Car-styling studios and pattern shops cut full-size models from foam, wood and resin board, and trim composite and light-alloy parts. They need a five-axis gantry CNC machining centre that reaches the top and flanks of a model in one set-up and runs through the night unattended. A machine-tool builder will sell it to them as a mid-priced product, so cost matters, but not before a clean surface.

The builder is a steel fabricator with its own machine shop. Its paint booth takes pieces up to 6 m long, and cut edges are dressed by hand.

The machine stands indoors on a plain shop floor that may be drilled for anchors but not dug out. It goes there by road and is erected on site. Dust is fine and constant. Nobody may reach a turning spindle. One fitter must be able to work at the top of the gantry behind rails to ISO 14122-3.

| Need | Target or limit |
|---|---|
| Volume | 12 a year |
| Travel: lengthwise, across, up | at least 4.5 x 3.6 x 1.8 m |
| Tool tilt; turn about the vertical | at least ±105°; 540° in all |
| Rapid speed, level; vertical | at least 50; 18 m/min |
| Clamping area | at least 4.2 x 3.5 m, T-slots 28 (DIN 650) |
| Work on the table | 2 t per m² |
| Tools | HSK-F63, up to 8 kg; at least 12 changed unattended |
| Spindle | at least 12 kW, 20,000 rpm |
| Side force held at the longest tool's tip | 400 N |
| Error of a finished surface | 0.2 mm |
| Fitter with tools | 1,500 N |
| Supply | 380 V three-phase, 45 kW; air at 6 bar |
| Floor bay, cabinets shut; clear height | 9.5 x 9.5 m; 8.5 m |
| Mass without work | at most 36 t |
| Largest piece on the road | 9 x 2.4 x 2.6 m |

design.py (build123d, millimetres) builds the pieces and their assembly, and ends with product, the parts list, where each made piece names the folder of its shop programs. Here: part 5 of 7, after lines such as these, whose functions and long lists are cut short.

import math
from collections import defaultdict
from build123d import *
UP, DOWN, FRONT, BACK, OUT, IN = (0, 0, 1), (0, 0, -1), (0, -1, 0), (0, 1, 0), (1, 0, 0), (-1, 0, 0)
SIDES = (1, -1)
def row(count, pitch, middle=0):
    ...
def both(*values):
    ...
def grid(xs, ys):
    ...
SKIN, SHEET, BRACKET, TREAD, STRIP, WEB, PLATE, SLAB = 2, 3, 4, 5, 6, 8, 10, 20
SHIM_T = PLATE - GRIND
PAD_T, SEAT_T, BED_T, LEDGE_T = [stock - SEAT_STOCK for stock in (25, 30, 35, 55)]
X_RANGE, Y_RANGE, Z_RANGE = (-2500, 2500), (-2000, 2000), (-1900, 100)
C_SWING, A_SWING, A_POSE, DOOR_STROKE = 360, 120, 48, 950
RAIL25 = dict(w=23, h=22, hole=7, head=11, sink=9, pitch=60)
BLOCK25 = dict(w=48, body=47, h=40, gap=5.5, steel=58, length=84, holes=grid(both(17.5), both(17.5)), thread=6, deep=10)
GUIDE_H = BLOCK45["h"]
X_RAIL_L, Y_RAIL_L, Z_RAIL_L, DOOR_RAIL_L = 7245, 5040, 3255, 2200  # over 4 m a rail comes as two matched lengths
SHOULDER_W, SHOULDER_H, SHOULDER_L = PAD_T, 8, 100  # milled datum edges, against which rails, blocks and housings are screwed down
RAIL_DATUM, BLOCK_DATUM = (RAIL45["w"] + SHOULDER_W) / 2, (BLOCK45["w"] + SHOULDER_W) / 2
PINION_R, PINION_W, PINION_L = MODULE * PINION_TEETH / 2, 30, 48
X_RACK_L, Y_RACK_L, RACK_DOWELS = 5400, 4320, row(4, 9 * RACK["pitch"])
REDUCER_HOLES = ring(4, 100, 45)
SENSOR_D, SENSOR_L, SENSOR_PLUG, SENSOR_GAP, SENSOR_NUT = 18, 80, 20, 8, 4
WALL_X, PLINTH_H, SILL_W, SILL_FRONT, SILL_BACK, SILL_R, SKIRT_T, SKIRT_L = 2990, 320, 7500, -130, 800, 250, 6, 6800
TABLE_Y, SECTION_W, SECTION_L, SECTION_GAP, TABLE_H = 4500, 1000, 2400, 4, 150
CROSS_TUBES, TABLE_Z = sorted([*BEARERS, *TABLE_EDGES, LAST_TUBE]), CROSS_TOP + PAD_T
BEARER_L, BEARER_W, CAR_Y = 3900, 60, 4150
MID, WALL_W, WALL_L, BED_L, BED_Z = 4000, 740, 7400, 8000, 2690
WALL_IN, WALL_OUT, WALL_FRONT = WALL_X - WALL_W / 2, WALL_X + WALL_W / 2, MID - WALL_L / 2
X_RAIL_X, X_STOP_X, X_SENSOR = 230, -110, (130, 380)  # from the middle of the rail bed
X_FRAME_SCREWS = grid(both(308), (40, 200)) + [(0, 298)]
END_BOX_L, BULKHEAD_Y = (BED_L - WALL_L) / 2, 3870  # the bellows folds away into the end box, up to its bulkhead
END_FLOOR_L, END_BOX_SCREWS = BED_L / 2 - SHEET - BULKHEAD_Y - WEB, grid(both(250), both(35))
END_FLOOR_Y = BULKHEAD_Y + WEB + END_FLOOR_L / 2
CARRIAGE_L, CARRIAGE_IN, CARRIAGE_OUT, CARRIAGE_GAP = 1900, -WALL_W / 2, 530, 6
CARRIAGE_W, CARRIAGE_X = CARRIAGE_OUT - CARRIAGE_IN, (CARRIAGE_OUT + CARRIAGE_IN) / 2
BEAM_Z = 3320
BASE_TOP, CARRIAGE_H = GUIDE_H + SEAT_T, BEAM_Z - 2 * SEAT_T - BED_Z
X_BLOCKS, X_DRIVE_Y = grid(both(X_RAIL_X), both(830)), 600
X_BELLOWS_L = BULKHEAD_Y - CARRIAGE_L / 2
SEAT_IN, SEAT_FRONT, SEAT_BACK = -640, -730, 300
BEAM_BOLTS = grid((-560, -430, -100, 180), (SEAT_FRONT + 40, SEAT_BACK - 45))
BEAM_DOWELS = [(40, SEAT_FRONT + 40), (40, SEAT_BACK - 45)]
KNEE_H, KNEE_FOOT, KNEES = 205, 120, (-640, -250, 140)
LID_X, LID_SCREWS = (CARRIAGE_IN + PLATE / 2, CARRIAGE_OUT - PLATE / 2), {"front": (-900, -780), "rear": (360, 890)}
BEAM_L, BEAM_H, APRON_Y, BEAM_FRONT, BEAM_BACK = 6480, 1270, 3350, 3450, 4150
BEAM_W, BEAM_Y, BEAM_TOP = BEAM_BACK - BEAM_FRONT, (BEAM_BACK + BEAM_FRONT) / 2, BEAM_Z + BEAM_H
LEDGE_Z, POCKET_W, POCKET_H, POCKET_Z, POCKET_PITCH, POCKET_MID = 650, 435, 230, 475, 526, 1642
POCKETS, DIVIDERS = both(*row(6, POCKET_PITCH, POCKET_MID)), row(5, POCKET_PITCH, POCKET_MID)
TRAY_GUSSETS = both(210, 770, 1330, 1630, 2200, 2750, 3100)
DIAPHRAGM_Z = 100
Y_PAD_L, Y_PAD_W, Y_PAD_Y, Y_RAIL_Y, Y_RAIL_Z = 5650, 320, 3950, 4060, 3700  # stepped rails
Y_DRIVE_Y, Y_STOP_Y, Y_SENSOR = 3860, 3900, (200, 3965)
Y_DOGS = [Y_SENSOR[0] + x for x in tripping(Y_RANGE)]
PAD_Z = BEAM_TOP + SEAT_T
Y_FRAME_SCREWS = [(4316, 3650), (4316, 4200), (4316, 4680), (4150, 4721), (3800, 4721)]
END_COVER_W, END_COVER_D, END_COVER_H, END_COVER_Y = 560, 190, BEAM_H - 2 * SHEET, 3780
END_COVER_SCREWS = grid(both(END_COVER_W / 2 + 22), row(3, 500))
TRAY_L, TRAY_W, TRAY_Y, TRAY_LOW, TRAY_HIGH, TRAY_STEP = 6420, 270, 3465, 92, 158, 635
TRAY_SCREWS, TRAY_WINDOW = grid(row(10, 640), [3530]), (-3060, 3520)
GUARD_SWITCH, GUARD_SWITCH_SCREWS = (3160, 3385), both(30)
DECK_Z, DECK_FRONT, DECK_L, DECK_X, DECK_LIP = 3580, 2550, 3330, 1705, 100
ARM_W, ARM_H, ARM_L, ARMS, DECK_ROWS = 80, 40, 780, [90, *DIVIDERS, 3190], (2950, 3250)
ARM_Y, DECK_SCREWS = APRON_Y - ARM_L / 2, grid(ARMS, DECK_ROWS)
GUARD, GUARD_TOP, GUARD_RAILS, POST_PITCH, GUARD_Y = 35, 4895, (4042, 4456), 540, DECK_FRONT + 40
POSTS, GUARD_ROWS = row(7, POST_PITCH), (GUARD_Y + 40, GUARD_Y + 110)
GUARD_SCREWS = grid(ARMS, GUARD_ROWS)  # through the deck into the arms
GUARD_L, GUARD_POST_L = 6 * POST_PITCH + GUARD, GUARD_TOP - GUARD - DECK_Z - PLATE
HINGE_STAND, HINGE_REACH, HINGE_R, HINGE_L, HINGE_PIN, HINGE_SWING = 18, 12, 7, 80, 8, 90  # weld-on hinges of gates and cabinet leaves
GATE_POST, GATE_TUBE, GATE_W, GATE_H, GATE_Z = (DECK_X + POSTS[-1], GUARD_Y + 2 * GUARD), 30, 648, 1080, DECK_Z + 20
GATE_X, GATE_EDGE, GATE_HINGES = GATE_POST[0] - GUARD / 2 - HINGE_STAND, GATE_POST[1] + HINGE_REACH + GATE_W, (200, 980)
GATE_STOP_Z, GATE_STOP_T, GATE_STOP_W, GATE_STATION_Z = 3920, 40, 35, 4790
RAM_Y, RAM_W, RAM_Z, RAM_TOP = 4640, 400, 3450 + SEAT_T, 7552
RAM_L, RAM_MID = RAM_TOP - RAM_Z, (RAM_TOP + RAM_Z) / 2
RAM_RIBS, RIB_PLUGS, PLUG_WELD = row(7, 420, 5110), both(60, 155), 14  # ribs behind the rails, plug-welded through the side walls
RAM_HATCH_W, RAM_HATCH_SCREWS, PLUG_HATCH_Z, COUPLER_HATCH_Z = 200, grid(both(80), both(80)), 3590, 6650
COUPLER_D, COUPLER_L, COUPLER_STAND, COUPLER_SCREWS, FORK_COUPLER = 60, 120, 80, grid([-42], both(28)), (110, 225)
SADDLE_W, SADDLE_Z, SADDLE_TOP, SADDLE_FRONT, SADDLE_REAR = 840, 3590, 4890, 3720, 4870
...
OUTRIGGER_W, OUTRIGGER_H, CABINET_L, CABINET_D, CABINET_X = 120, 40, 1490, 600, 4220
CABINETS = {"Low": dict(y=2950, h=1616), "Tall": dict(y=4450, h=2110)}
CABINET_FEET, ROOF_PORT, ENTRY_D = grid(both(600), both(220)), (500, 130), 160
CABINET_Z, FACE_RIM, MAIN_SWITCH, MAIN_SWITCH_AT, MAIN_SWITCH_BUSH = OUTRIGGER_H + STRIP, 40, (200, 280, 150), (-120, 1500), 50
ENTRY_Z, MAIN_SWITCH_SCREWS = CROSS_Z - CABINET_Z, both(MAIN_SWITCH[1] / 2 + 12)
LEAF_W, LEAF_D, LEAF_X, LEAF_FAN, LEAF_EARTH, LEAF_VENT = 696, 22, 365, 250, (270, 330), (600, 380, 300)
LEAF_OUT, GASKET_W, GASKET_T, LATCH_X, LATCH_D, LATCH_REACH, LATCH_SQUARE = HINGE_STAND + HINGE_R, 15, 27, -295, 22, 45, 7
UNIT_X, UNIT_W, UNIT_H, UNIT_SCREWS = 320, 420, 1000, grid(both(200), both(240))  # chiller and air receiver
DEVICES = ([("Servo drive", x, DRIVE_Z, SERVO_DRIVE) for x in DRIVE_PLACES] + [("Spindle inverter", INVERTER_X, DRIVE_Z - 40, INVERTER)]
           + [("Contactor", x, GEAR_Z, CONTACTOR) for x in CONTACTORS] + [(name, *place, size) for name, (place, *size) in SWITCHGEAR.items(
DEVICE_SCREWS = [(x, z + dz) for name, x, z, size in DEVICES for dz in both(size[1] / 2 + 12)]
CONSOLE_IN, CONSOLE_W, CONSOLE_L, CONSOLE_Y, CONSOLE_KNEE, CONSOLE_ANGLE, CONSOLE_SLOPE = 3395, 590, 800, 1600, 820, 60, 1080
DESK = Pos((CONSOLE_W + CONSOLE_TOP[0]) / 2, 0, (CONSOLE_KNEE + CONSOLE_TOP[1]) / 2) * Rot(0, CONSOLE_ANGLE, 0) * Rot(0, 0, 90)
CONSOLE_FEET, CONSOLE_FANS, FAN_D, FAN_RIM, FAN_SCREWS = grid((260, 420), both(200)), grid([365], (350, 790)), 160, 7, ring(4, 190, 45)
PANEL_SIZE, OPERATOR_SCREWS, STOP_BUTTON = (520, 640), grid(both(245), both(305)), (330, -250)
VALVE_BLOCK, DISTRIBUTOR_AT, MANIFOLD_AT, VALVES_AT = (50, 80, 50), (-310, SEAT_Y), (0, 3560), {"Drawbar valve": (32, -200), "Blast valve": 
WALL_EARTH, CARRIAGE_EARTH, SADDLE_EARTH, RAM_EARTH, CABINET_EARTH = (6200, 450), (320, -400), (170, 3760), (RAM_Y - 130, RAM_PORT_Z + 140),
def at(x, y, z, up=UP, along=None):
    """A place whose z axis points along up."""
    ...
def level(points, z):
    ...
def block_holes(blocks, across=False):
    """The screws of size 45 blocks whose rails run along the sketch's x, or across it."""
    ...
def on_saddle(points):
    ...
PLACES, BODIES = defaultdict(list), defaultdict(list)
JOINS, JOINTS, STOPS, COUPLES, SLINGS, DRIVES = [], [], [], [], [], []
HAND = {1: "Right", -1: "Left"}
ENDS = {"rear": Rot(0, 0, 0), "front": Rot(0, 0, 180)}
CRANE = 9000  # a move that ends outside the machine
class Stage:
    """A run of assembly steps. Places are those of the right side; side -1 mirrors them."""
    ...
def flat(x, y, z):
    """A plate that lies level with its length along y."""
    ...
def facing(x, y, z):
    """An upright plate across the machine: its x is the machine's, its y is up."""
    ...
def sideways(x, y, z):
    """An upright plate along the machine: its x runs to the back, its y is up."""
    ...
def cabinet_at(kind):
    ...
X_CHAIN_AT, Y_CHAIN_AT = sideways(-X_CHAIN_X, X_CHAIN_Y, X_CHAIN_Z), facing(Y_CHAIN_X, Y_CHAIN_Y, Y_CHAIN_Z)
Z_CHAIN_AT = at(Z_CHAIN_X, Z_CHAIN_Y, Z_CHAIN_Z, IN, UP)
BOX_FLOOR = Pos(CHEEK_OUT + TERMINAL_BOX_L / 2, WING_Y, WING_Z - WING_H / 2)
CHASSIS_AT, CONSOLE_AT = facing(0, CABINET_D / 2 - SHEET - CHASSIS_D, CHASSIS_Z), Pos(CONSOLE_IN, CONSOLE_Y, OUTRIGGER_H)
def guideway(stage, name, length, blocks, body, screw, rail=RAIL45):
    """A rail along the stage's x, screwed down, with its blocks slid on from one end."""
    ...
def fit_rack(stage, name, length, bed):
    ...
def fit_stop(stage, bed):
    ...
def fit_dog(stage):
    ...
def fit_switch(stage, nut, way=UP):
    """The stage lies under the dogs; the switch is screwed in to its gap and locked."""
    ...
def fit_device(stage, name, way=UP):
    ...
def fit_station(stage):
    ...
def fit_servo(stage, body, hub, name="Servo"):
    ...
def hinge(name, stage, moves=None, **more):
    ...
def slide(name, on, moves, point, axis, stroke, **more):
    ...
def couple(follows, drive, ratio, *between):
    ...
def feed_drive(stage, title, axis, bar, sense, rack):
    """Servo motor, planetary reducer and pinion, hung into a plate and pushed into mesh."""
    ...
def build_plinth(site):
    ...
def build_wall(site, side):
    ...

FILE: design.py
def build_carriage(site, side, bar):
    here = site.within(Pos(WALL_X, MID, BED_Z), side, "bridge")
    box = here.aside()
    base = box.put("Carriage base", Pos(0, 0, BASE_TOP - SEAT_T / 2))
    sides = box.put("Carriage side", [sideways(x, 0, 0) for x in LID_X], weld=base)
    ends = box.put("Carriage end", [facing(0, y, 0) for y in both((CARRIAGE_L - PLATE) / 2)], weld=[base, *sides])
    for end, inward in zip(ends, (FRONT, BACK)):
        box.put("Striker", at(X_STOP_X, inward[1] * (PLATE - CARRIAGE_L / 2), 0, (inward[1], 0, 0), inward), DOWN, weld=[base, end])
    box.put("Block shoulder", [facing(x + BLOCK_DATUM, y, GUIDE_H - SHOULDER_H / 2) for x, y in X_BLOCKS if x > 0], DOWN, weld=base)
    webs = box.put("Carriage web", [facing(CARRIAGE_X, y, (BASE_TOP + CARRIAGE_H) / 2) for y in (SEAT_FRONT + PLATE / 2, SEAT_BACK - PLATE / 2)], weld=[base, *sides])
    seat = box.put("Carriage seat", Pos(0, 0, CARRIAGE_H + SEAT_T / 2), weld=sides + webs)
    box.put("Carriage knee", [facing(CARRIAGE_IN, y, CARRIAGE_H) for y in KNEES], IN, weld=[seat, sides[0]])
    here.take(f"{HAND[side]} carriage", box)
    here.screws(12, 40, level(block_holes(X_BLOCKS, across=True), BASE_TOP))
    fit_switch(here.within(Pos(*X_SENSOR)), BASE_TOP)
    fit_device(here.within(Pos(*DISTRIBUTOR_AT, BASE_TOP)), "Oil distributor", [(0, 0, 50), (-DISTRIBUTOR_AT[0], 0, 0), (0, 0, CRANE)])
    here.buttons(8, 12, level([CARRIAGE_EARTH], BASE_TOP), out=[(-CARRIAGE_EARTH[0], 0, 0), (0, 0, CRANE)])
    motor = feed_drive(here.within(Pos(0, X_DRIVE_Y, BASE_TOP)), f"{HAND[side].lower()} X", "X", bar, -side, OUT)
    for end, ys in LID_SCREWS.items():
        here.put(f"Carriage {end} lid", Pos(0, 0, CARRIAGE_H + SHEET / 2))
        here.buttons(5, 12, level(grid(LID_X, ys), CARRIAGE_H + SHEET))
    return motor


def build_beam(site):
    bridge = site.within(body="bridge")
    beam = bridge.aside()
    rear = beam.put("Beam rear web", facing(0, BEAM_BACK - PLATE / 2, BEAM_Z))
    diaphragms = beam.put("Beam diaphragm", [sideways(x, BEAM_Y, BEAM_Z) for x in (0, *both(*DIVIDERS))], FRONT, weld=rear)
    front = beam.put("Beam front web", facing(0, BEAM_FRONT + PLATE / 2, BEAM_Z), FRONT, weld=diaphragms)
    top = beam.put("Beam top", Pos(0, BEAM_Y, BEAM_TOP - PLATE / 2), weld=[rear, front, *diaphragms])
    dividers = beam.put("Beam divider", [sideways(x, (APRON_Y + WEB + BEAM_FRONT) / 2, BEAM_Z + (DIAPHRAGM_Z + LEDGE_Z - WEB) / 2) for x in both(*ARMS)], FRONT, weld=front)
    apron = beam.put("Beam apron", facing(0, APRON_Y + WEB / 2, BEAM_Z), FRONT, weld=dividers)
    ledge = beam.put("Beam ledge", Pos(0, (APRON_Y + BEAM_FRONT) / 2, BEAM_Z + LEDGE_Z - WEB / 2), FRONT, weld=[front, apron])
    beam.put("Tray gusset", [sideways(x, BEAM_FRONT, BEAM_Z + LEDGE_Z) for x in TRAY_GUSSETS], FRONT, weld=[front, ledge])
    beam.put("Beam soffit", facing(0, (BEAM_BACK + APRON_Y) / 2, BEAM_Z), DOWN, weld=[rear, front, apron])
    upper = beam.put("Upper rail pad", Pos(0, Y_PAD_Y, BEAM_TOP + SEAT_T / 2), weld=top)
    lower = beam.put("Lower rail pad", facing(0, BEAM_BACK + SEAT_T / 2, Y_RAIL_Z), BACK, weld=rear)
    beam.put("Y shoulder", sideways(0, Y_RAIL_Y + RAIL_DATUM, PAD_Z + SHOULDER_H / 2), weld=upper)
    beam.put("Y shoulder", at(0, BEAM_BACK + SEAT_T + SHOULDER_H / 2, Y_RAIL_Z - RAIL_DATUM, OUT, UP), BACK, weld=lower)
    beam.put("Catwalk arm", [facing(x, ARM_Y, DECK_Z - TREAD - ARM_H / 2) for x in both(*ARMS)], FRONT, weld=apron)
    feet, gate_stops = {}, {}
    for side in SIDES:
        half = beam.within(side=side)
        end = half.put("Beam end", sideways((BEAM_L + PLATE) / 2, BEAM_Y, BEAM_Z), OUT, weld=[rear, front, apron, top])
        feet[side] = half.put("Beam foot", Pos(WALL_X, MID, BEAM_Z - SEAT_T / 2), DOWN, weld=[rear, front, end])
        gate_stops[side] = half.put("Gate stop", Pos(GATE_X, GATE_EDGE, GATE_STOP_Z), OUT, weld=end)
    bridge.take("Beam", beam)
    for side in SIDES:
        seat = bridge.within(Pos(WALL_X, MID, BEAM_Z), side)
        seat.dowels(16, 45, level(BEAM_DOWELS, -47), UP, feet[side])
        seat.screws(20, 50, level(BEAM_BOLTS, 0), standard="ISO4017")
    for place, blocks in ((Pos(0, Y_RAIL_Y, PAD_Z), Y_BLOCKS), (at(0, BEAM_BACK + SEAT_T, Y_RAIL_Z, BACK), Y_REAR_BLOCKS)):
        guideway(bridge.within(place), "Y rail", Y_RAIL_L, blocks, "saddle", (12, 40))
    bar = fit_rack(bridge.within(at(0, Y_DRIVE_Y - PINION_R, PAD_Z, UP, IN)), "Y rack", Y_RACK_L, upper)
    for side, x in zip(SIDES, Y_DOGS):
        fit_stop(bridge.within(at(Y_STOP_X, Y_STOP_Y, PAD_Z, UP, FRONT), side), upper)
        fit_dog(bridge.within(Pos(x, Y_SENSOR[1], PAD_Z)))
        end = bridge.within(Pos(BEAM_L / 2 + PLATE, END_COVER_Y, BEAM_Z + BEAM_H / 2), side)
        cover = end.aside()
        cover.put("End cover lid", Pos(END_COVER_D / 2, 0, (END_COVER_H + SHEET) / 2), weld=cover.put("Beam end cover"))
        end.take(f"{HAND[side]} end cover", cover, OUT)
        end.buttons(6, 12, [(SHEET, y, z) for y, z in END_COVER_SCREWS], OUT)
    for name in ("High tray", "Low tray"):
        bridge.put(name, Pos(0, TRAY_Y, BEAM_TOP))
    bridge.buttons(8, 12, level(TRAY_SCREWS, BEAM_TOP + SHEET))
    bridge.put("Tray grommet", Pos(*TRAY_WINDOW, BEAM_TOP + SHEET))
    switch = bridge.within(Pos(*GUARD_SWITCH, BEAM_TOP + SHEET))
    switch.put("Guard switch")
    switch.buttons(6, 16, [(0, y, STRIP) for y in GUARD_SWITCH_SCREWS])
    switch.nuts(6, [(0, y, -SHEET) for y in GUARD_SWITCH_SCREWS], DOWN)
    return bar, gate_stops


def fit_hinges(stage, kind, heights, body, way, post):
    """The stage stands on the hinge line, with the leaf toward -x and the post toward +y. Gives the arms, which the leaf is welded to."""
    pairs = [stage.step([stage.add(f"{kind} hinge base", Pos(0, 0, z)), stage.add(f"{kind} hinge arm", Pos(0, 0, z), body)], way, 300) for z in heights]
    JOINS.extend([base, post, "weld"] for base, arm in pairs)  # welded on bare, then parted for painting and dressing
    STOPS.append({"joint": body, "at": stage.side * HINGE_SWING, "between": pairs[0][::-1]})
    return [arm for base, arm in pairs]


def build_gate(half, post, stop):
    line, body = half.within(at(GATE_X, GATE_POST[1], GATE_Z, UP, FRONT)), f"{HAND[half.side].lower()} gate"
    arms = fit_hinges(line, "Gate", GATE_HINGES, body, FRONT, post)
    gate = line.aside(Pos(-HINGE_REACH - GATE_W / 2, 0), body=body)
    near = gate.put("Gate stile", Pos((GATE_W - GATE_TUBE) / 2, 0, GATE_H / 2))
    bars = gate.put("Gate bar", [sideways(0, 0, z) for z in ((GATE_H + DECK_LIP - GATE_TUBE) / 2, GATE_H - GATE_TUBE / 2)], IN, weld=near)
    board = gate.put("Gate toe board", facing(0, 0, DECK_LIP / 2), IN, weld=near)
    far = gate.put("Gate stile", Pos((GATE_TUBE - GATE_W) / 2, 0, GATE_H / 2), IN, weld=[*bars, board])
    line.take(f"{HAND[half.side]} gate", gate, [(0, -100, 0), (0, 0, CRANE)])
    JOINS.extend([arm, near, "weld"] for arm in arms)
    switch = half.within(at(GATE_X, GATE_EDGE, GATE_STOP_Z, BACK))
    switch.put("Gate switch", Pos(0, 0, SENSOR_GAP), [(0, 0, 60), (CRANE, 0, 0)])
    switch.put("Switch nut", Pos(0, 0, APRON_Y + GATE_STOP_W - GATE_EDGE), [(0, 0, 60), (CRANE, 0, 0)])
    fit_station(half.within(at(GATE_POST[0], GATE_POST[1] + GUARD / 2, GATE_STATION_Z, BACK)))
    hinge(body, line, range=sorted((0, half.side * HINGE_SWING)), holds_by="hand")
    STOPS.append({"joint": body, "at": 0, "between": [far, stop]})


def build_catwalk(site, side, gate_stop):
    half = site.within(side=side, body="bridge")
    deck = half.put(f"{HAND[side]} deck", Pos(DECK_X, DECK_FRONT, DECK_Z), FRONT)
    half.buttons(8, 16, level(DECK_SCREWS, DECK_Z))
    edge = half.within(Pos(DECK_X, GUARD_Y, DECK_Z))
    rail = edge.aside()
    foot = rail.put("Guardrail foot", Pos(0, 0, PLATE / 2))
    posts = rail.put("Guardrail post", [Pos(x, 0, PLATE + GUARD_POST_L / 2) for x in POSTS], weld=foot)
    rail.put("Guardrail bar", sideways(0, 0, GUARD_TOP - GUARD / 2 - DECK_Z), weld=posts)
    bars = rail.put("Guardrail bar", [sideways(0, GUARD, z - DECK_Z) for z in GUARD_RAILS], BACK, weld=posts)
    post = rail.put("Gate post", Pos(GATE_POST[0] - DECK_X, GATE_POST[1] - GUARD_Y, PLATE + GUARD_POST_L / 2), BACK, weld=[foot, *bars])
    edge.take(f"{HAND[side]} guardrail", rail)
    half.buttons(8, 25, level(GUARD_SCREWS, DECK_Z + PLATE))
    build_gate(half, post, gate_stop)
    return deck


def build_saddle(site, bar):
    saddle = site.within(body="saddle")
    box = saddle.aside()
    back = box.put("Saddle back", facing(0, SADDLE_Y - BED_T / 2, SADDLE_Z))
    arm = box.put("Saddle arm", Pos(0, Y_DRIVE_Y, ARM_TOP - SEAT_T / 2), FRONT, weld=back)
    cheeks = []
    for side in SIDES:
        half = box.within(side=side)
        half.put("Nut ledge", Pos(NUT_LEDGE_X, SADDLE_Y + NUT_LEDGE_L / 2, NUT_Z - NUT_PLATE_T - LEDGE_T / 2), BACK, weld=back)
        cheeks.append(half.put("Saddle cheek", sideways(CHEEK_X, RAM_Y, SADDLE_Z), OUT, weld=[back, arm]))
        half.put("Cylinder shelf", Pos(CYLINDER_X, RAM_Y, CYLINDER_Z - SLAB / 2), BACK, weld=[back, cheeks[-1]])
        half.put("Cylinder steady", Pos(CYLINDER_X, RAM_Y, STEADY_Z), BACK, weld=[back, cheeks[-1]])
        end = half.put("Saddle end", sideways((SADDLE_W + PLATE) / 2, RAM_Y, SADDLE_Z), OUT, weld=[back, arm])
        half.put("Striker", at(SADDLE_W / 2, Y_STOP_Y, PAD_Z, BACK, IN), DOWN, weld=[arm, end])
    box.put("Saddle tie", facing(0, SADDLE_REAR + PLATE / 2, SADDLE_TOP - 120), BACK, weld=cheeks)
    saddle.take("Saddle", box)
    saddle.screws(12, 40, level(block_holes(grid(Y_BLOCKS, [Y_RAIL_Y])), ARM_TOP))
    saddle.screws(12, 45, [(x, SADDLE_Y, z) for x, z in block_holes(grid(Y_REAR_BLOCKS, [Y_RAIL_Z]))], BACK, out=[(0, 0, -400), (0, CRANE, 0)])
    fit_switch(saddle.within(Pos(*Y_SENSOR, PAD_Z)), ARM_TOP - PAD_Z)
    saddle.buttons(8, 12, level([SADDLE_EARTH], ARM_TOP))
    return feed_drive(saddle.within(Pos(0, Y_DRIVE_Y, ARM_TOP)), "Y", "Y", bar, -1, FRONT)


def build_screw(ram):
    """The ball screw in its two bearings, then coupling, brake and motor, on the ram's front."""
    line = ram.within(Pos(0, SCREW_Y))
    unit = line.aside()
    screw, nut = unit.step([unit.add("Ball screw", Pos(0, 0, SCREW_LOW), "Z screw"), unit.add("Ball nut", Pos(0, 0, NUT_Z), "saddle")], UP)
    plate = unit.put("Nut plate", Pos(0, 0, NUT_Z), DOWN, body="saddle")
    unit.within(body="saddle").dowels(8, 30, level(NUT_PLATE_DOWELS, NUT_Z - NUT_PLATE_T + 16), DOWN, plate)
    unit.screws(10, 35, level(NUT_HOLES, NUT_Z + NUT_FLANGE), body="saddle")
    for name, place in (("Upper", Pos(0, 0, SCREW_HIGH)), ("Lower", at(0, 0, SCREW_LOW, DOWN, IN))):
        end = unit.within(place)
        end.put("Bearing cap", glue=end.put(f"{name} screw buffer", Pos(0, 0, -BEARING_CAP_T)))
        end.put("Thrust bearing")
        end.put("Lock nut", Pos(0, 0, THRUST_W), body="Z screw")
        end.put("Screw housing")
        for hole in level(BEARING_CAP_HOLES, -BEARING_CAP_T):
            end.screws(6, 25, [hole], DOWN)
    line.take("Z screw unit", unit, FRONT)
    rows = [SCREW_HIGH + z for z in HOUSING_ROWS] + [SCREW_LOW - z for z in HOUSING_ROWS]
    line.screws(12, 120, [(x, SCREW_STAND - HOUSING_GRIP, z) for x, z in grid(both(HOUSING_SCREW), rows)], FRONT)
    coupling = line.put("Coupling", Pos(0, 0, COUPLING_Z), body="Z screw", press=screw)  # both hubs are drawn tight by their shrink rings
    brake = line.aside(Pos(0, 0, BRAKE_Z))
    brake.put("Brake shelf")
    case, shaft = brake.step([brake.add("Safety brake case"), brake.add("Safety brake shaft", body="Z screw")], UP)
    brake.screws(8, 55, level(REDUCER_HOLES, -SHELF_T), DOWN)
    line.take("Z brake", brake)
    JOINS.append([shaft, coupling, "press"])
    line.screws(12, 120, [(x, SCREW_STAND - HOUSING_GRIP, BRAKE_Z - SHELF_T / 2) for x in both(HOUSING_SCREW)], FRONT)
    hinge("Z screw", line.within(Pos(0, 0, SCREW_HIGH)))
    couple("Z screw", "Z", 360 / SCREW_LEAD, screw, nut)
    return fit_servo(line.within(Pos(0, 0, BRAKE_Z + BRAKE_L)), "Z screw", shaft, "Z servo")


def build_ram(site):
    ram = site.aside(body="ram")
    tube = ram.put("Ram tube", Pos(0, RAM_Y, RAM_MID))
    ram.put("Ram rib", Pos(0, RAM_Y, RAM_TOP - 150), weld=tube)
    for z in RAM_RIBS[::-1]:
        ram.put("Ram rib", Pos(0, RAM_Y, z), DOWN, weld=tube)
    foot = ram.put("Ram foot", Pos(0, RAM_Y, RAM_Z - SEAT_T / 2), DOWN, weld=tube)
    ram.dowels(10, 40, [(x, RAM_Y + y, RAM_Z - 2) for x, y in HEAD_PLATE_DOWELS], DOWN, foot)
    for name, z, seats in (("Upper screw pad", SCREW_HIGH, (0, BRAKE_Z - SCREW_HIGH - SHOULDER_L - 5)), ("Lower screw pad", SCREW_LOW - HOUSING_H, [0])):
        pad = ram.put(name, facing(0, RAM_Y - (RAM_W + BED_T) / 2, z), FRONT, weld=tube)
        ram.put("Block shoulder", [Pos((HOUSING_W + SHOULDER_W) / 2, SCREW_Y + SCREW_STAND - SHOULDER_H / 2, z + up + SHOULDER_L / 2) for up in seats], FRONT, weld=pad)
    for side in SIDES:
        flank = ram.within(at(RAM_W / 2 + PAD_T, RAM_Y, Z_RAIL_Z, OUT, UP), side)
        pad = flank.put("Ram rail pad", Pos(0, 0, -PAD_T / 2), weld=tube)
        flank.put("Z shoulder", sideways(0, RAIL_DATUM, SHOULDER_H / 2), weld=pad)
        guideway(flank, "Z rail", Z_RAIL_L, [z - Z_RAIL_Z for z in Z_BLOCKS], "saddle", (12, 35))
    for z in Z_DOGS:
        fit_dog(ram.within(at(RAM_W / 2, Z_SENSOR[0], z, OUT, UP)))
    close_ram(ram.within(Pos(0, RAM_Y)))
    motor = build_screw(ram)
    saddle = site.within(body="saddle")
    saddle.take("Ram", ram)
    saddle.screws(12, 80, [(x, SCREW_Y + y, NUT_Z) for x, y in NUT_PLATE_SCREWS])
    for side in SIDES:
        half = saddle.within(side=side)
        half.put("Fitting pad", [at(CHEEK_IN - SHIM_T / 2, RAM_Y, z, OUT, UP) for z in Z_BLOCKS])
        half.screws(12, 50, [(CHEEK_OUT, y, z) for y, z in block_holes(grid([RAM_Y], Z_BLOCKS), across=True)], OUT)
    fit_switch(saddle.within(sideways(RAM_W / 2, *Z_SENSOR)), CHEEK_IN - SENSOR_NUT - RAM_W / 2, [(0, 0, -66), (50, 0, 0), (0, CRANE, 0)])
    top = site.within(Pos(0, RAM_Y), body="ram")
    for face in (FRONT, BACK):
        top.put("Cap skirt", facing(0, face[1] * (RAM_W + SHEET) / 2, CAP_SKIRT_Z))
        top.buttons(6, 12, [(x, face[1] * (RAM_W / 2 + SHEET), CAP_SKIRT_Z + z) for x, z in CAP_SKIRT_SCREWS], face)
    top.put("Ram cap", Pos(0, 0, CAP_TOP))
    top.buttons(8, 12, [(RAM_W / 2, RAM_EARTH[0] - RAM_Y, RAM_EARTH[1])], OUT)
    for side in SIDES:
        top.within(side=side).put("Ram grommet", sideways(RAM_W / 2, 0, RAM_PORT_Z), OUT)
        top.within(side=side).buttons(6, 12, [(RAM_W / 2 + SHEET, y, CAP_SCREW_Z) for y in CAP_SCREWS], OUT)
    return motor


def fit_coupler(stage, screw):
    stage.put("Multi coupler")
    stage.buttons(6, screw, level(COUPLER_SCREWS, STRIP))


def close_ram(ram):
    front, back = ram.within(facing(0, -RAM_W / 2, PLUG_HATCH_Z)), ram.within(facing(0, RAM_W / 2, COUPLER_HATCH_Z))
    front.put("Plug hatch")
    front.buttons(6, 16, level(RAM_HATCH_SCREWS, STRIP))
    hatch = back.aside()
    hatch.put("Coupler hatch", Pos(0, 0, -STRIP))
    fit_coupler(hatch, 12)
    back.take("Coupler hatch", hatch, DOWN)
    back.buttons(6, 16, level(RAM_HATCH_SCREWS, -STRIP), DOWN)


def dress_saddle(site):
    """Terminal box, oiler and hood."""
    saddle = site.within(body="saddle")
    inside = saddle.within(BOX_FLOOR)
    box = inside.aside()
    shell = box.put("Terminal box")
    for name, way, t in (("Terminal box root", IN, STRIP), ("Terminal box end", OUT, SHEET)):
        box.put(name, sideways(way[0] * (TERMINAL_BOX_L - t) / 2, 0, WING_H / 2), way, weld=shell)
    saddle.take("Terminal box", box, OUT)
    saddle.within(side=-1).put("Oiler", sideways(CHEEK_OUT, WING_Y, WING_Z), OUT)
    for side in SIDES:
        saddle.within(side=side).buttons(8, 16, [(CHEEK_OUT + STRIP, WING_Y + y, WING_Z + z) for y, z in WING_SCREWS], OUT)
    inside.put("Standoff", [Pos(x, y, SHEET) for x, y in BOARD_HOLES])
    inside.put("Switch board", Pos(0, 0, SHEET + STANDOFF_L))
    inside.screws(3, 6, level(BOARD_HOLES, SHEET + STANDOFF_L + BOARD_T))
    inside.put("Terminal box lid", Pos(0, 0, WING_H + 5))
    for face in (FRONT, BACK):
        inside.screws(3, 6, [(x, face[1] * (WING_W / 2 + SKIN), WING_H - 16) for x in both(250)], face)
    saddle.put("Hood floor", at(0, HOOD_Y, SADDLE_TOP, DOWN), [(0, 0, HOOD_H), (0, -CRANE, 0)])
    saddle.buttons(8, 16, level(grid(both(CHEEK_X), HOOD_FLOOR_SCREWS), SADDLE_TOP + TREAD))
    fit_device(saddle.within(Pos(*MANIFOLD_AT, SADDLE_TOP + TREAD)), "Air manifold")
    hood = saddle.aside()
    shell = hood.put("Hood", Pos(0, HOOD_Y, HOOD_TOP))
    cheeks = {}
    for side in SIDES:
        half = hood.within(side=side)
        cheeks[side] = half.put(f"Hood {HAND[side].lower()} side", sideways((HOOD_W - SHEET) / 2, HOOD_Y, HOOD_TOP), OUT, weld=shell)
        half.put("Z chain socket", at(Z_CHAIN_X, Z_CHAIN_Y - Z_CHAIN["h"] / 2 - BRACKET, HOOD_TOP, UP, IN), weld=shell)
    root = (HOOD_W / 2, Y_CHAIN_Y, Y_CHAIN_TOP - Y_CHAIN["h"] / 2 - BRACKET)
    socket = hood.put("Y chain socket", at(*root, OUT, FRONT), OUT, weld=cheeks[1])
    hood.put("Socket gusset", facing(*root), OUT, weld=[cheeks[1], socket])
    hood.put("Hose grommet", [at(x, HOOD_BACK, HOOD_TOP - HOOD_H / 2, BACK) for x in both(HOSE_PORT_X)], BACK)
    hood.put("Hood side grommet", sideways(HOOD_W / 2, Y_CHAIN_Y, Y_CHAIN_TOP), OUT)
    hood.put("Hood top grommet", [Pos(x, Z_CHAIN_Y, HOOD_TOP) for x in both(Z_CHAIN_X)])
    saddle.take("Hood", hood, [(0, 0, HOOD_H), (0, -CRANE, 0)])
    for face in (FRONT, BACK):
        saddle.buttons(5, 10, [(x, HOOD_Y + face[1] * HOOD_L / 2, SADDLE_TOP + HOOD_SCREW_Z) for x in HOOD_SCREWS], face)
    lid = saddle.within(Pos(0, Y_DRIVE_Y, HOOD_TOP))
    lid.put("Hood lid", Pos(0, 0, SKIN / 2))
    lid.screws(3, 6, level(HOOD_LID_SCREWS, SKIN))


def fit_angle_encoder(stage, link, shaft):
    case, hub = stage.step([stage.add("Angle encoder"), stage.add("Angle encoder hub", body=link)], UP)
    JOINS.append([hub, shaft, "press"])  # the hub is drawn tight by its own clamping ring
    stage.screws(3, 10, level(SCALE_HOLES, SCALE_FLANGE))


def rotary_joint(stage, axis, link, swing, pose=0):
    """Strain wave reducer, frameless motor, brake and encoder in one housing."""
    unit, rotor = stage.aside(), axis + " rotor"
    housing = unit.put("Joint housing")
    stator = unit.put("Joint stator", way=DOWN, glue=housing)
    case, output, generator = unit.step([unit.add("Wave case"), unit.add("Wave output", Rot(0, 0, pose), link), unit.add("Wave generator", body=rotor)], UP)
    unit.screws(6, 30, level(WAVE_HOLES, WAVE_FLANGE))
    shaft = unit.put("Rotor shaft", way=DOWN, body=rotor)
    unit.screws(4, 16, level(WAVE_INPUT_HOLES, WAVE_INPUT_Z - 6), DOWN, body=rotor)
    magnets = unit.put("Joint rotor", way=DOWN, body=rotor, glue=shaft)
    unit.put("Tail bearing", Pos(0, 0, TAIL_BEARING_Z), DOWN)
    unit.put("End shield", way=DOWN)
    unit.put("Brake hub", way=DOWN, body=rotor, press=shaft)
    unit.step([unit.add("Joint brake"), unit.add("Brake disc", body=rotor)], DOWN)
    unit.screws(4, 35, level(JOINT_BRAKE_HOLES, BRAKE_BACK), DOWN)
    unit.put("Encoder ring", way=DOWN, body=rotor, glue=shaft)
    unit.put("Encoder head", way=DOWN)
    unit.screws(3, 20, level(READER_HOLES, BRAKE_BACK - READER_T), DOWN)
    cap = unit.put("Joint cap", way=DOWN)
    unit.screws(5, 30, level(SHIELD_HOLES, SHIELD_BACK - 5), DOWN)
    unit.put("Socket", at(0, JOINT_D / 2, POWER_SOCKET_Z, BACK), BACK)
    unit.put("Signal socket", at(0, CAP_D / 2, SIGNAL_SOCKET_Z, BACK), BACK)
    if axis == "C":
        unit.put("Liner bush", way=DOWN, press=cap)
        tube = unit.aside(body=link)
        liner = tube.put("Cable liner", way=DOWN, glue=tube.put("Liner flange"))
        unit.take("Liner", tube)
        unit.screws(3, 12, level(LINER_HOLES, WAVE_FACE + LINER_FLANGE), body=link)
        tail = unit.within(at(0, 0, JOINT_END, DOWN))
        fit_angle_encoder(tail, link, liner)
        tail.put("Liner mouth", Pos(0, 0, SCALE_HUB[-1][2] + 4), body=link, glue=liner)
    stage.take(axis + " joint", unit, DOWN)
    stage.screws(8, 30, level(JOINT_HOLES, FLANGE_BACK), DOWN)
    hinge(axis, stage, link, range=[-swing - pose, swing - pose])
    hinge(rotor, stage)
    couple(rotor, axis, -WAVE_RATIO, generator, output)
    DRIVES.append({"joint": axis, "by": [stator, magnets], "rated": 312, "peak": 755, "speed": 180, "brake": True})  # 4.8 Nm x 100 x 0.65

def build_head(site):
    under = site.within(Pos(0, RAM_Y), body="ram")
    neck = under.aside()
    neck.put("Head plate", Pos(0, 0, HEAD_PLATE_Z))
    rotary_joint(neck.within(at(0, 0, C_SEAT_Z, DOWN)), "C", "fork", C_SWING)
    below, around = [(0, 0, -300), (0, CRANE, 0)], [(0, 0, 85), (700, 0, 0), (0, 0, -CRANE)]
    under.take("C axis", neck, below)
    under.screws(12, 40, level(HEAD_PLATE_SCREWS, HEAD_PLATE_Z + HEAD_SINK), DOWN, out=below)
    for side in SIDES:
        ear = under.within(Pos(CYLINDER_X, 0, HEAD_PLATE_Z + HEAD_PLATE_T), side)
        ear.put("Floating joint", way=[(0, 0, 40), (0, CRANE, 0)])
        shelf = under.within(Pos(CYLINDER_X, 0, CYLINDER_Z), side, "saddle")
        shelf.step([shelf.add("Cylinder barrel"), ear.add("Cylinder rod", Pos(0, 0, FLOATING_L))], UP)
        shelf.screws(10, 35, level(CYLINDER_HOLES, -SLAB), DOWN)
    fork, low = under.within(Pos(0, 0, PIVOT_Z), body="fork"), FORK_TOP - FORK_BRIDGE_H
    bridge = fork.put("Fork bridge", way=[(0, 0, -30), (0, CRANE, 0)])
    fork.screws(8, 30, level(WAVE_OUTPUT_HOLES, low + FORK_POCKET[2]), DOWN, out=below)
    fork.put("Fork lid", Pos(0, 0, low - SHEET / 2), BACK)
    fork.buttons(5, 12, level(FORK_LID_SCREWS, low - SHEET), DOWN)
    for face in (FRONT, BACK):
        fork.dowels(FORK_DOWEL_D, 40, [(x, face[1] * (FORK_GAP / 2 - 20), z) for x, z in FORK_DOWELS], face, bridge)

    driven = fork.aside()
    driven.put("Fork arm", facing(0, -FORK_GAP / 2, 0))
    rotary_joint(driven.within(at(0, -A_SEAT, 0, BACK, IN)), "A", "spindle", A_SWING, A_POSE)
    spindle = driven.within(Rot(0, A_POSE, 0), body="spindle")
    output = at(0, WAVE_FACE - A_SEAT, 0, BACK)
    flange, cartridge = spindle.within(output), spindle.aside()
    flange.put("Swivel plate")
    flange.screws(8, 20, level(WAVE_OUTPUT_HOLES, SWIVEL_T / 2))
    motor = cartridge.step([cartridge.add("Spindle case"), cartridge.add("Spindle shaft", body="tool")], BACK)
    cartridge.within(output).dowels(SPINDLE_DOWEL_D, 30, level(SPINDLE_DOWELS, SWIVEL_T + SPINDLE_FOOT), DOWN, motor[0])
    spindle.take("Spindle", cartridge, BACK)
    flange.screws(10, 40, level(SPINDLE_SCREWS, SWIVEL_T + SPINDLE_FOOT))
    pivot = spindle.within(facing(0, A_SEAT, 0))
    trunnion = pivot.put("Trunnion", way=DOWN)
    pivot.screws(8, 35, level(TRUNNION_HOLES, WAVE_FACE), DOWN)
    fork.take("A axis", driven, [(0, -30, 0), (700, 0, 0), (0, CRANE, 0)])

    arms = [fork.within(turn * facing(0, -FORK_GAP / 2, 0)) for turn in (Rot(0, 0, 0), Rot(0, 0, 180))]
    arms[0].screws(12, 65, level(FORK_SCREWS, FORK_FLOOR), out=around)
    arms[1].put("Fork arm")
    arms[1].screws(12, 65, level(FORK_SCREWS, FORK_FLOOR))
    support = fork.within(facing(0, A_SEAT, 0))
    bearing = support.aside()
    housing = bearing.put("Support housing")
    bearing.put("Shaft seal", Pos(0, 0, -6), press=housing)
    bearing.put("Support bearing", Pos(0, 0, SUPPORT_Z - 13), DOWN, glue=housing)
    support.take("A support", bearing, DOWN)
    support.screws(8, 30, level(JOINT_HOLES, FLANGE_BACK), DOWN)
    fit_angle_encoder(support.within(at(0, 0, FLANGE_BACK, DOWN)), "spindle", trunnion)
    fit_coupler(arms[1].within(Pos(*FORK_COUPLER, FORK_FLOOR)), 16)
    for arm, title, out in zip(arms, ("Front", "Rear"), (around, [(0, 0, CRANE)])):
        cover = arm.aside(Pos(0, 0, FORK_ARM_T))
        cover.put("Arm cover")
        cover.put("Hub cap", Pos(0, 0, COVER_H))
        cover.buttons(5, 8, level(HUB_CAP_SCREWS, COVER_H + SKIN))
        arm.take(title + " arm cover", cover, [(0, 0, 30), *out])
        arm.screws(6, 25, level(COVER_SCREWS, FORK_ARM_T + COVER_RIM), out=out)

    nose = fork.within(Rot(0, A_POSE, 0), body="spindle")
    for turn in ENDS.values():
        port = nose.within(turn * at(*BLOW_PORTS[0], -NOSE_FACE, DOWN, IN))
        port.step([port.add("Blow hose"), port.add("Blow nozzle", BLOW_AIM * Pos(0, 0, BLOW_LINKS * BLOW_LINK))], UP, 100)
    tool = nose.aside(body="tool")
    holder = tool.put("Tool holder", Pos(0, 0, -GAUGE_LINE), press=motor[1])  # the drawbar pulls it into the taper
    cutter = tool.put("Cutter", Pos(0, 0, CUTTER_GRIP - GAUGE_LINE - HOLDER_L), DOWN, press=holder)
    nose.take("Tool", tool, below)
    hinge("spindle speed", nose, "tool")
    DRIVES.append({"joint": "spindle speed", "by": motor, "rated": 12, "peak": 18, "speed": 24000 * 6})
    return {"on": cutter, "at": nose.point(0, 0, -TOOL_TIP), "payload_kg": 8}


def fit_chain(stage, name, size, moving, way, floor=SHEET):
    chain = stage.put(name, way=way)
    for body, x, y, t in ((stage.body, 0, 0, floor), (moving, size["fixed"] - size["moving"], 2 * size["r"], BRACKET)):
        end = stage.within(Pos(x - TONGUE_L / 2, y - size["h"] / 2), body=body)
        end.buttons(6, 16, [(0, TONGUE_T, z) for z in TONGUE_SCREWS], BACK)
        end.nuts(6, [(0, -t, z) for z in TONGUE_SCREWS], FRONT)
    SLINGS.append([chain, stage.body, moving])


def fit_bellows(stage, name, length, screws, moving, way):
    """Its frame at -z goes on the moving body; the other is left for its own screws."""
    cover = stage.put(name, way=way, body=moving)
    stage.within(body=moving).buttons(6, 10, level(screws, SKIN - length / 2))
    SLINGS.append([cover, stage.body, moving])
    return level(screws, length / 2 - SKIN)


def cover_x_way(bed, title):
    """A bellows, and the end box over its outer end."""
    way = bed.within(at(0, (CARRIAGE_L + X_BELLOWS_L) / 2, 0, BACK, IN))
    outer_screws = fit_bellows(way, "X bellows", X_BELLOWS_L, X_FRAME_SCREWS, "bridge", UP)
    box = bed.aside()
    roof = box.put("End box roof", facing(0, (BED_L - END_BOX_L - SHEET) / 2, 0))
    box.put("End box back", facing(0, BULKHEAD_Y + WEB / 2, 0), BACK, weld=roof)
    box.put("End box floor", Pos(0, END_FLOOR_Y, WEB / 2), DOWN, weld=roof)
    box.put("End box face", facing(0, (BED_L - SHEET) / 2, 0), BACK, weld=roof)
    bed.take(title + " end box", box, BACK)
    bed.screws(8, 40, [(x, END_FLOOR_Y + y, -BED_T) for x, y in END_BOX_SCREWS], DOWN)
    way.buttons(6, 10, outer_screws, DOWN)


def fit_chains_and_bellows(site):
    site.put("Chain trough", flat(-WALL_OUT, TROUGH_Y, TROUGH_Z), IN)
    site.buttons(8, 12, [(-WALL_OUT - SHEET, TROUGH_Y + y, TROUGH_SCREW_Z) for y in TROUGH_SCREWS], IN)
    hanger = site.within(Pos(WALL_X + CARRIAGE_OUT, MID - TONGUE_L / 2, BED_Z), -1, "bridge")
    hanger.put("X chain hanger", facing(0, 0, X_HANGER_Z), OUT)
    hanger.buttons(8, 12, [(BRACKET, y, z) for y, z in HANGER_SCREWS], OUT)
    fit_chain(site.within(X_CHAIN_AT), "X chain", X_CHAIN, "bridge", OUT)
    fit_chain(site.within(Y_CHAIN_AT, body="bridge"), "Y chain", Y_CHAIN, "saddle", [(100, 0, 0), (0, CRANE, 0)])
    for side in SIDES:
        ram = site.within(side=side, body="ram")
        ram.put("Z chain hanger", Pos(RAM_W / 2, Z_HANGER_Y, Z_HANGER_Z), OUT)
        ram.buttons(8, 12, [(RAM_W / 2 + BRACKET, RAM_Y + y, Z_HANGER_Z) for y in Z_HANGER_SCREWS], OUT)
        fit_chain(site.within(Z_CHAIN_AT, side, "saddle"), "Z chain", Z_CHAIN, "ram", OUT, BRACKET)
        for end, turn in ENDS.items():
            cover_x_way(site.within(Pos(WALL_X, MID, BED_Z) * turn, side), f"{HAND[side]} {end}")
        way = site.within(sideways((BEAM_L - Y_BELLOWS_L) / 2, RAM_Y, SADDLE_Z), side, "bridge")
        way.buttons(6, 10, fit_bellows(way, "Y bellows", Y_BELLOWS_L, on_saddle(Y_FRAME_SCREWS), "saddle", OUT), DOWN)


def build_carousel(site, side):
    half, size = site.within(Pos(0, MAGAZINE_Y, MAGAZINE_Z), side), MAGAZINE[side]
    arm, body = half.aside(), f"{HAND[side].lower()} carousel"
    tube = arm.put(f"{HAND[side]} magazine arm", sideways((size["end"] + WALL_IN - PLATE) / 2, 0, MAGAZINE_H / 2))
    arm.put("Magazine flange", sideways(WALL_IN - PLATE / 2, 0, 0), OUT, weld=tube)
    seat = arm.within(Pos(size["x"], 0, MAGAZINE_WALL))
    motor = seat.step([seat.add("Indexer case", Rot(0, 0, -90)), seat.add("Indexer output", body=body)], UP)
    seat.screws(6, 16, level(INDEXER_HOLES, -MAGAZINE_WALL), DOWN)
    disc = seat.within(Pos(0, 0, INDEXER_OUTPUT[0][1] - HUB_L - PLATE), body=body)
    disc.put("Carousel hub", Pos(0, 0, PLATE + HUB_L / 2), DOWN)
    disc.put("Carousel disc", Pos(0, 0, PLATE / 2), DOWN)
    disc.screws(6, 60, level(HUB_HOLES, 0), DOWN)
    clips = disc.put("Tool gripper", [place * Pos(0, 0, -GROOVE_W) for place in TOOL_POCKETS], DOWN)
    disc.screws(6, 16, level(GRIPPER_SCREWS, -GROOVE_W), DOWN)
    for place, clip in list(zip(TOOL_POCKETS, clips))[1::2]:
        pocket = disc.within(place * Pos(0, 0, -GROOVE_W - GROOVE_Z))
        holder = pocket.put("Tool holder", way=BACK, travel=100, snap=clip)
        pocket.put("Cutter", Pos(0, 0, CUTTER_GRIP - HOLDER_L), DOWN, press=holder)
    half.take(f"{HAND[side]} magazine", arm, [(-20, 0, 0), (0, 0, CRANE)])
    half.screws(10, 20, [(WALL_IN - PLATE, y, z) for y, z in MAGAZINE_SCREWS], IN)
    hinge(body, seat, range=[-180, 180])
    DRIVES.append({"joint": body, "by": motor, "rated": 25, "peak": 56, "speed": 180, "brake": True})


def build_guards(site):
    for side in SIDES:
        half = site.within(side=side)
        pier = half.aside()
        front = pier.put(f"{HAND[side]} wall front", facing(WALL_X, 0, FRONT_MID))
        pier.put("Hatch strip", [facing(WALL_X + HATCH_X + u, SHEET + STRIP / 2, FRONT_MID) for u, v in HATCH_SCREWS if v > 0], BACK, weld=front)
        pier.put("Wall front lid", Pos(WALL_X, WALL_FRONT / 2 - 1, FRONT_TOP - SHEET / 2), weld=front)
        pier.put("Jamb", Pos(JAMB_X, HEADER_D / 2, JAMB_MID), IN, weld=front)
        half.take(f"{HAND[side]} pier", pier, FRONT)
        for face in (OUT, IN):
            half.buttons(8, 12, [(WALL_X + face[0] * FRONT_W / 2, WALL_FRONT + FRONT_LAP - 20, z) for z in FRONT_SCREWS], face)
        hatches = [(WALL_X + HATCH_X, z + HATCH_H / 2) for z in HATCHES]
        half.put("Hatch", [facing(x, 0, z) for x, z in hatches], FRONT)
        half.buttons(6, 12, [(x + u, -SKIN, z + v) for x, z in hatches for u, v in HATCH_SCREWS], FRONT)
    portal = site.aside()
    header = portal.put("Header", sideways(0, HEADER_D / 2, HEADER_Z + HEADER_H / 2))
    portal.put("Guide fin", facing(0, FIN_Y, HEADER_Z - 15), DOWN, weld=header)
    for x in both(POST_X):
        post = portal.put("Door post", Pos(x, POST_W / 2, POST_MID), DOWN, weld=header)
        portal.put("Post foot", Pos(x, 0, PLINTH_H + WEB / 2), DOWN, weld=post)
    site.take("Portal", portal, [(0, 0, 30), (0, -CRANE, 0)])
    for side in SIDES:
        half = site.within(side=side)
        half.buttons(8, 16, [(POST_X + x, y, PLINTH_H + WEB) for x, y in POST_FOOT_SCREWS])
        half.put("Header splice", facing(JAMB_X, HEADER_D + BRACKET / 2, HEADER_Z))
        half.buttons(6, 12, [(JAMB_X + x, HEADER_D + BRACKET, HEADER_Z + z) for x, z in SPLICE_SCREWS], BACK)
        half.put("Fixed panel", facing((PANEL_IN + PANEL_OUT) / 2, 0, PANEL_MID), FRONT)
        for x, face in ((PANEL_IN + SKIN, OUT), (PANEL_OUT - SKIN, IN)):
            half.buttons(6, 10, [(x, PANEL_D / 2, PANEL_MID + z) for z in PANEL_SCREWS], face)
    seams = [(REAR_Y - PANEL_D / 2, REAR_Z + z) for z in PANEL_SCREWS]
    for x in row(4, REAR_W):
        site.put("Rear panel", at(x, REAR_Y, REAR_Z, BACK), BACK)
    site.buttons(6, 12, [(x + SKIN, y, z) for x in row(3, REAR_W) for y, z in seams], OUT)
    site.nuts(6, [(x - SKIN, y, z) for x in row(3, REAR_W) for y, z in seams], IN)
    for side in SIDES:
        site.within(side=side).buttons(6, 10, [(WALL_IN - SKIN, y, z) for y, z in seams], IN)
    site.put("Rear rail", [sideways(0, REAR_Y + REAR_TUBE / 2, REAR_Z + z) for z in REAR_RAILS], BACK)
    site.screws(10, 20, [(x, REAR_Y + STRIP, REAR_Z + z) for x, z in grid(both(*REAR_BOLTS), REAR_RAILS)], BACK, out=[(0, CRANE, 0)])
    site.buttons(6, 10, [(x + u, REAR_Y - SKIN, REAR_Z + z) for x in row(4, REAR_W) for u, z in grid(REAR_SCREWS, REAR_RAILS)], FRONT,
                 out=[(0, -PANEL_D, 0), (0, 0, CRANE)])


def build_door(site, side):
    half, body, inside = site.within(side=side), f"{HAND[side].lower()} door", DOOR_FRONT + SKIN
    track = half.within(Pos(0, TRACK_Y, PLINTH_H + SLAB))
    blocks = guideway(track.within(Pos(DOOR_RAIL_X, 0)), "Door rail", DOOR_RAIL_L, [x - DOOR_RAIL_X for x in DOOR_BLOCKS], body, (6, 25), RAIL25)
    stops = track.put("Door stop", [Pos(x, 0, DOOR_STOP_H / 2) for x in DOOR_STOPS])
    track.screws(6, 40, [(x, 0, DOOR_STOP_H) for x in TRACK_SCREWS])
    buffers = [track.put("Door buffer", Pos(x, 0, DOOR_STOP_H / 2), glue=stop) for x, stop in zip(DOOR_BUFFERS, stops)]
    door = half.aside(body=body)
    leaf = door.put(f"{HAND[side]} door", facing(DOOR_X, DOOR_FRONT, DOOR_Z))
    door.put("Door foot", [Pos(x, TRACK_Y, PANEL_Z + SKIN + DOOR_FOOT_T / 2) for x in DOOR_BLOCKS], BACK, weld=leaf)
    door.put("Door rib", [sideways(DOOR_X, inside + DOOR_TUBE / 2, z) for z in DOOR_RIBS], BACK, weld=leaf)
    stiles = door.put("Door stile", [Pos(x, inside + DOOR_TUBE / 2, WINDOW_Z) for x in DOOR_STILES], BACK, weld=leaf)
    door.put("Keeper plate", facing(BOLT_X, inside + DOOR_TUBE + PLATE / 2, LOCK_Z), BACK, weld=stiles[1])
    door.put("Handle strip", facing(HANDLE_X, inside + STRIP / 2, WINDOW_Z), BACK, weld=leaf)
    door.put("Shoe bracket", sideways(SHOE_X, inside, SHOE_Z), BACK, weld=leaf)
    window = door.within(at(WINDOW_X, inside, WINDOW_Z, BACK))
    window.buttons(6, 20, level(PANE_SCREWS, -SKIN), DOWN)
    window.put("Window pane", Pos(0, 0, PANE_T / 2))
    window.put("Window frame", Pos(0, 0, PANE_T + SHEET / 2))
    window.nuts(6, level(PANE_SCREWS, PANE_T + SHEET), UP)
    door.put("Door handle", facing(HANDLE_X, DOOR_FRONT, HANDLE_Z), FRONT)
    door.buttons(8, 20, [(HANDLE_X, inside + STRIP, z) for z in row(2, HANDLE_SPAN, HANDLE_Z)], BACK)
    door.put("Guide shoe", Pos(SHOE_X, FIN_Y, SHOE_Z))
    door.screws(4, 30, [(SHOE_X + x, FIN_Y + y, SHOE_Z + SHOE_H) for x, y in SHOE_SCREWS])
    keeper, grip = door.within(at(BOLT_X, inside + DOOR_TUBE + PLATE, LOCK_Z, BACK)), door.within(at(HANDLE_X, inside + STRIP, LOCK_Z, BACK))
    keeper.put("Lock keeper")
    keeper.screws(6, 40, level(grid([0], KEEPER_SCREWS), KEEPER_T))
    grip.put("Inside grip")
    grip.buttons(6, 12, level(grid([0], GRIP_SCREWS), 7))
    door.put("Door edge", Pos(DOOR_GAP - EDGE_W / 2, DOOR_FRONT + 5 + EDGE_D / 2, DOOR_Z), IN, glue=leaf)
    half.take(f"{HAND[side]} door", door, [(DOOR_STROKE + 250, 0, 0), (0, -CRANE, 0)])
    half.screws(6, 16, [(x + u, TRACK_Y + v, PANEL_Z + SKIN + DOOR_FOOT_T) for x in DOOR_BLOCKS for u, v in BLOCK25["holes"]], body=body, out=[(0, 300, 0), (0, 0, CRANE)])
    post, release = half.within(at(POST_X - POST_W / 2, POST_W / 2, LOCK_Z, IN, UP)), body + " bolt"
    lock = post.step([post.add("Lock bolt", at(0, 0, BOLT_STAND, BACK), release), post.add("Door lock")], BACK, 300)
    post.buttons(6, 12, level(grid(LOCK_SCREWS, [0]), STRIP))
    slide(release, "frame", release, post.point(0, 0, BOLT_STAND), BACK, (0, BOLT_THROW), holds_by=lock)
    STOPS.extend({"joint": release, "at": end, "between": lock} for end in (0, BOLT_THROW))
    slide(body, "frame", body, track.point(DOOR_X, 0, 0), half.way(OUT), (0, DOOR_STROKE), holds_by="hand", after={release: BOLT_THROW})
    STOPS.extend({"joint": body, "at": end, "between": [block, buffer]} for end, block, buffer in zip((0, DOOR_STROKE), blocks, buffers))


def fit_fan(stage, wall):
    stage.put("Fan")
    stage.buttons(5, 16, level(FAN_SCREWS, FAN_RIM))
    stage.nuts(5, level(FAN_SCREWS, -wall), DOWN, out=[(0, 0, -100), (-CRANE, 0, 0)])


def leaf_at(kind, side):
    """The middle of a leaf's outer face."""
    return facing(side * LEAF_X, -CABINET_D / 2 - LEAF_OUT, CABINETS[kind]["h"] / 2), f"{HAND[side]} {kind} leaf".lower()


def hang_leaf(here, kind, side, frame):
    h, (place, body) = CABINETS[kind]["h"], leaf_at(kind, side)
    line, front = here.within(Pos(side * LEAF_X + LEAF_W / 2 + HINGE_REACH, -CABINET_D / 2 - HINGE_STAND)), here.within(place, body=body)
    door = front.aside()
    leaf = door.put(f"{kind} leaf")
    door.put(f"{kind} gasket", Pos(0, 0, -SKIN), DOWN, glue=leaf)
    door.put("Filter mat", Pos(0, LEAF_VENT[2] - h / 2, -SKIN - 6), DOWN, glue=leaf)
    fit_fan(door.within(Pos(0, h / 2 - LEAF_FAN)), SKIN)
    door.buttons(6, 12, level([LEAF_EARTH], 0))
    door.nuts(6, level([LEAF_EARTH], -SKIN), DOWN)
    key, latch = door.within(Pos(LATCH_X, 0)), body + " latch"
    lock = key.step([key.add("Latch spindle", body=latch), key.add("Latch barrel")], UP)
    key.put("Button nut", Pos(0, 0, -SKIN), DOWN)
    key.put("Latch cam", way=DOWN, body=latch)
    key.within(body=latch).buttons(5, 10, [(0, 0, -LEAF_OUT - STRIP - BRACKET)], DOWN)
    front.take(body.capitalize(), door, [(20, 0, 0), (0, 0, CRANE)])
    JOINS.extend([arm, leaf, "weld"] for arm in fit_hinges(line, "Leaf", row(3, h / 2 - 200, h / 2), body, FRONT, frame))
    hinge(body, line, range=[0, HINGE_SWING], holds_by="hand", after={latch: 90})
    hinge(latch, key, holds_by=lock)


def build_cabinet(site, kind):
    here, h = site.within(cabinet_at(kind)), CABINETS[kind]["h"]
    box = here.aside()
    floor = box.put("Cabinet floor", Pos(0, 0, -STRIP / 2))
    shell = box.put(f"{kind} cabinet", Pos(0, 0, h / 2), weld=floor)
    if kind == "Tall":
        box.put("Chassis", CHASSIS_AT, FRONT, weld=shell)
    face = box.put(f"{kind} face frame", facing(0, (STRIP - CABINET_D) / 2, h / 2), weld=[floor, shell])
    box.put(f"{kind} roof", Pos(0, 0, h + SHEET / 2), weld=[shell, face])
    box.put("Entry seal" if kind == "Tall" else "Entry grommet", at(0, CABINET_D / 2, ENTRY_Z, BACK), BACK)
    here.take(f"{kind} cabinet", box)
    here.buttons(6, 12, level(CABINET_FEET, 0))
    here.buttons(6, 8, level([CABINET_EARTH], 0))
    if kind == "Tall":
        panel, switch = here.within(CHASSIS_AT), here.within(at(-CABINET_L / 2, *MAIN_SWITCH_AT, IN))
        for name, x, z, size in DEVICES:
            panel.put(name, Pos(x, z), [(0, 0, 260), (math.copysign(LEAF_X, x) - x, 0, 0), (0, 0, CRANE)])
        panel.buttons(5, 8, level(DEVICE_SCREWS, SHEET))
        switch.put("Main switch")
        switch.buttons(5, 12, [(0, y, SHEET) for y in MAIN_SWITCH_SCREWS])
        switch.nuts(5, [(0, y, -SHEET) for y in MAIN_SWITCH_SCREWS], DOWN)
        here.put("Roof grommet", Pos(*ROOF_PORT, h + SHEET))
    else:
        for name, place in VALVES_AT.items():
            fit_device(here.within(Pos(*place)), name, [(0, 0, 2 * FACE_RIM), (LEAF_X, 0, 0), (0, -CRANE, 0)])
        for name, x in zip(("Chiller", "Air receiver"), both(UNIT_X)):
            here.put(name, Pos(x, 0), [(0, 0, 2 * FACE_RIM), (0, -CRANE, 0)])
            here.buttons(6, 10, [(x + u, v, SHEET) for u, v in UNIT_SCREWS])
    for side in SIDES:
        hang_leaf(here, kind, side, face)


def build_console(site):
    here = site.within(CONSOLE_AT)
    desk = here.aside()
    shell = desk.put("Console shell")
    desk.within(DESK).put("Console strip", [Pos(x, 0, -SHEET - STRIP / 2) for x, y in OPERATOR_SCREWS if y > 0], DOWN, 100, weld=shell)
    for face in (FRONT, BACK):
        desk.put("Console side", facing(0, face[1] * (CONSOLE_L - SHEET) / 2, 0), face, weld=shell)
        for x, z in CONSOLE_FANS:
            fit_fan(desk.within(at(x, face[1] * CONSOLE_L / 2, z, face)), SHEET)
    button = desk.within(DESK * Pos(*STOP_BUTTON))
    button.put("Stop button")
    button.put("Button nut", Pos(0, 0, -SHEET), DOWN, 60)
    here.take("Console", desk, OUT)
    here.buttons(6, 10, level(CONSOLE_FEET, SHEET))
    slope = here.within(DESK)
    slope.put("Operator panel")
    slope.buttons(5, 16, level(OPERATOR_SCREWS, 5))


def build_machine():
    site = Stage("frame")
    slide("X", "frame", "bridge", (0, MID, BED_Z), BACK, X_RANGE)
    slide("Y", "bridge", "saddle", (0, Y_RAIL_Y, PAD_Z), OUT, Y_RANGE)
    slide("Z", "saddle", "ram", (0, RAM_Y, Z_BLOCKS[1]), UP, Z_RANGE)
    table = build_plinth(site)
    x_motors = [build_carriage(site, side, build_wall(site, side)) for side in SIDES]
    y_rack, gate_stops = build_beam(site)
    decks = [build_catwalk(site, side, gate_stops[side]) for side in SIDES]
    y_motor = build_saddle(site, y_rack)
    z_motor = build_ram(site)
    # 28 Nm x 10 x 0.92 on a pinion of 31.8 radius; 48 Nm x 0.9 on a lead of 16
    DRIVES.extend({"joint": "X", "by": motor, "rated": 8000, "peak": 14000, "speed": 1000, "brake": True} for motor in x_motors)
    DRIVES.append({"joint": "Y", "by": y_motor, "rated": 8000, "peak": 14000, "speed": 1000, "brake": True})
    DRIVES.append({"joint": "Z", "by": z_motor, "rated": 15800, "peak": 30000, "speed": 333, "brake": True})
    tool = build_head(site)
    dress_saddle(site)
    fit_chains_and_bellows(site)
    site.put("Car model", Pos(0, CAR_Y, TABLE_Z + TABLE_H), FRONT, rests=table[2:6])
    for side in SIDES:
        build_carousel(site, side)
    build_guards(site)
    for side in SIDES:
        build_door(site, side)
    for kind in CABINETS:
        build_cabinet(site, kind)
    build_console(site)
    loads = [{"on": table, "newtons": 377000}] + [{"on": [deck], "newtons": 1500} for deck in decks]  # 2 t on each square metre; a fitter
    return site.steps, tool, loads


def copies(name, part):
    return [place * part for place in PLACES[name]]


# ---------------------------------------------------------------- cables and hoses

def on(body, *points, radius=0):
    return [(body, Vector(p), radius) for p in points]

def lane(trunk, across, u, v):
    """A way beside the trunk's middle line: u along across, as the trunk starts."""
    ways = [(b[1] - a[1]).normalized() for a, b in zip(trunk, trunk[1:])]
    offset, corners = Vector(across) * u + ways[0].cross(Vector(across)) * v, []
    for (body, point, radius), a, b in zip(trunk, ways[:1] + ways, ways + ways[-1:]):
        slip = offset.dot(b) / (1 + a.dot(b))
        corners.append((body, point + offset - a * slip, radius and radius - slip))
        offset -= (a + b) * slip
    return corners


def cable(d, colour, corners):
    """Straights between the corners, joined by bends of four diameters' radius or that of the chain."""
    legs = [b[1] - a[1] for a, b in zip(corners, corners[1:])]
    through = [(corners[0][0], corners[0][1], legs[0])]
    for (body, point, radius), a, b in zip(corners[1:], legs, legs[1:]):
        reach = min((radius or 4 * d) * math.tan(math.radians(a.get_angle(b)) / 2), 0.9 * (point - through[-1][1]).length + radius, 0.7 * b.length)
        for leg, sense in ((a, -1), (b, 1)):
            touch = point + leg.normalized() * (sense * reach)
            if (touch - through[-1][1]).length > 1:
                through.append((body, touch, leg))
    through.append((corners[-1][0], corners[-1][1], legs[-1]))
    return {"d": d, "finish": colour + " rubber", "through": [[body, [round(v, 1) for v in p], [round(v, 3) for v in way.normalized()]] for body, p, way in through]}
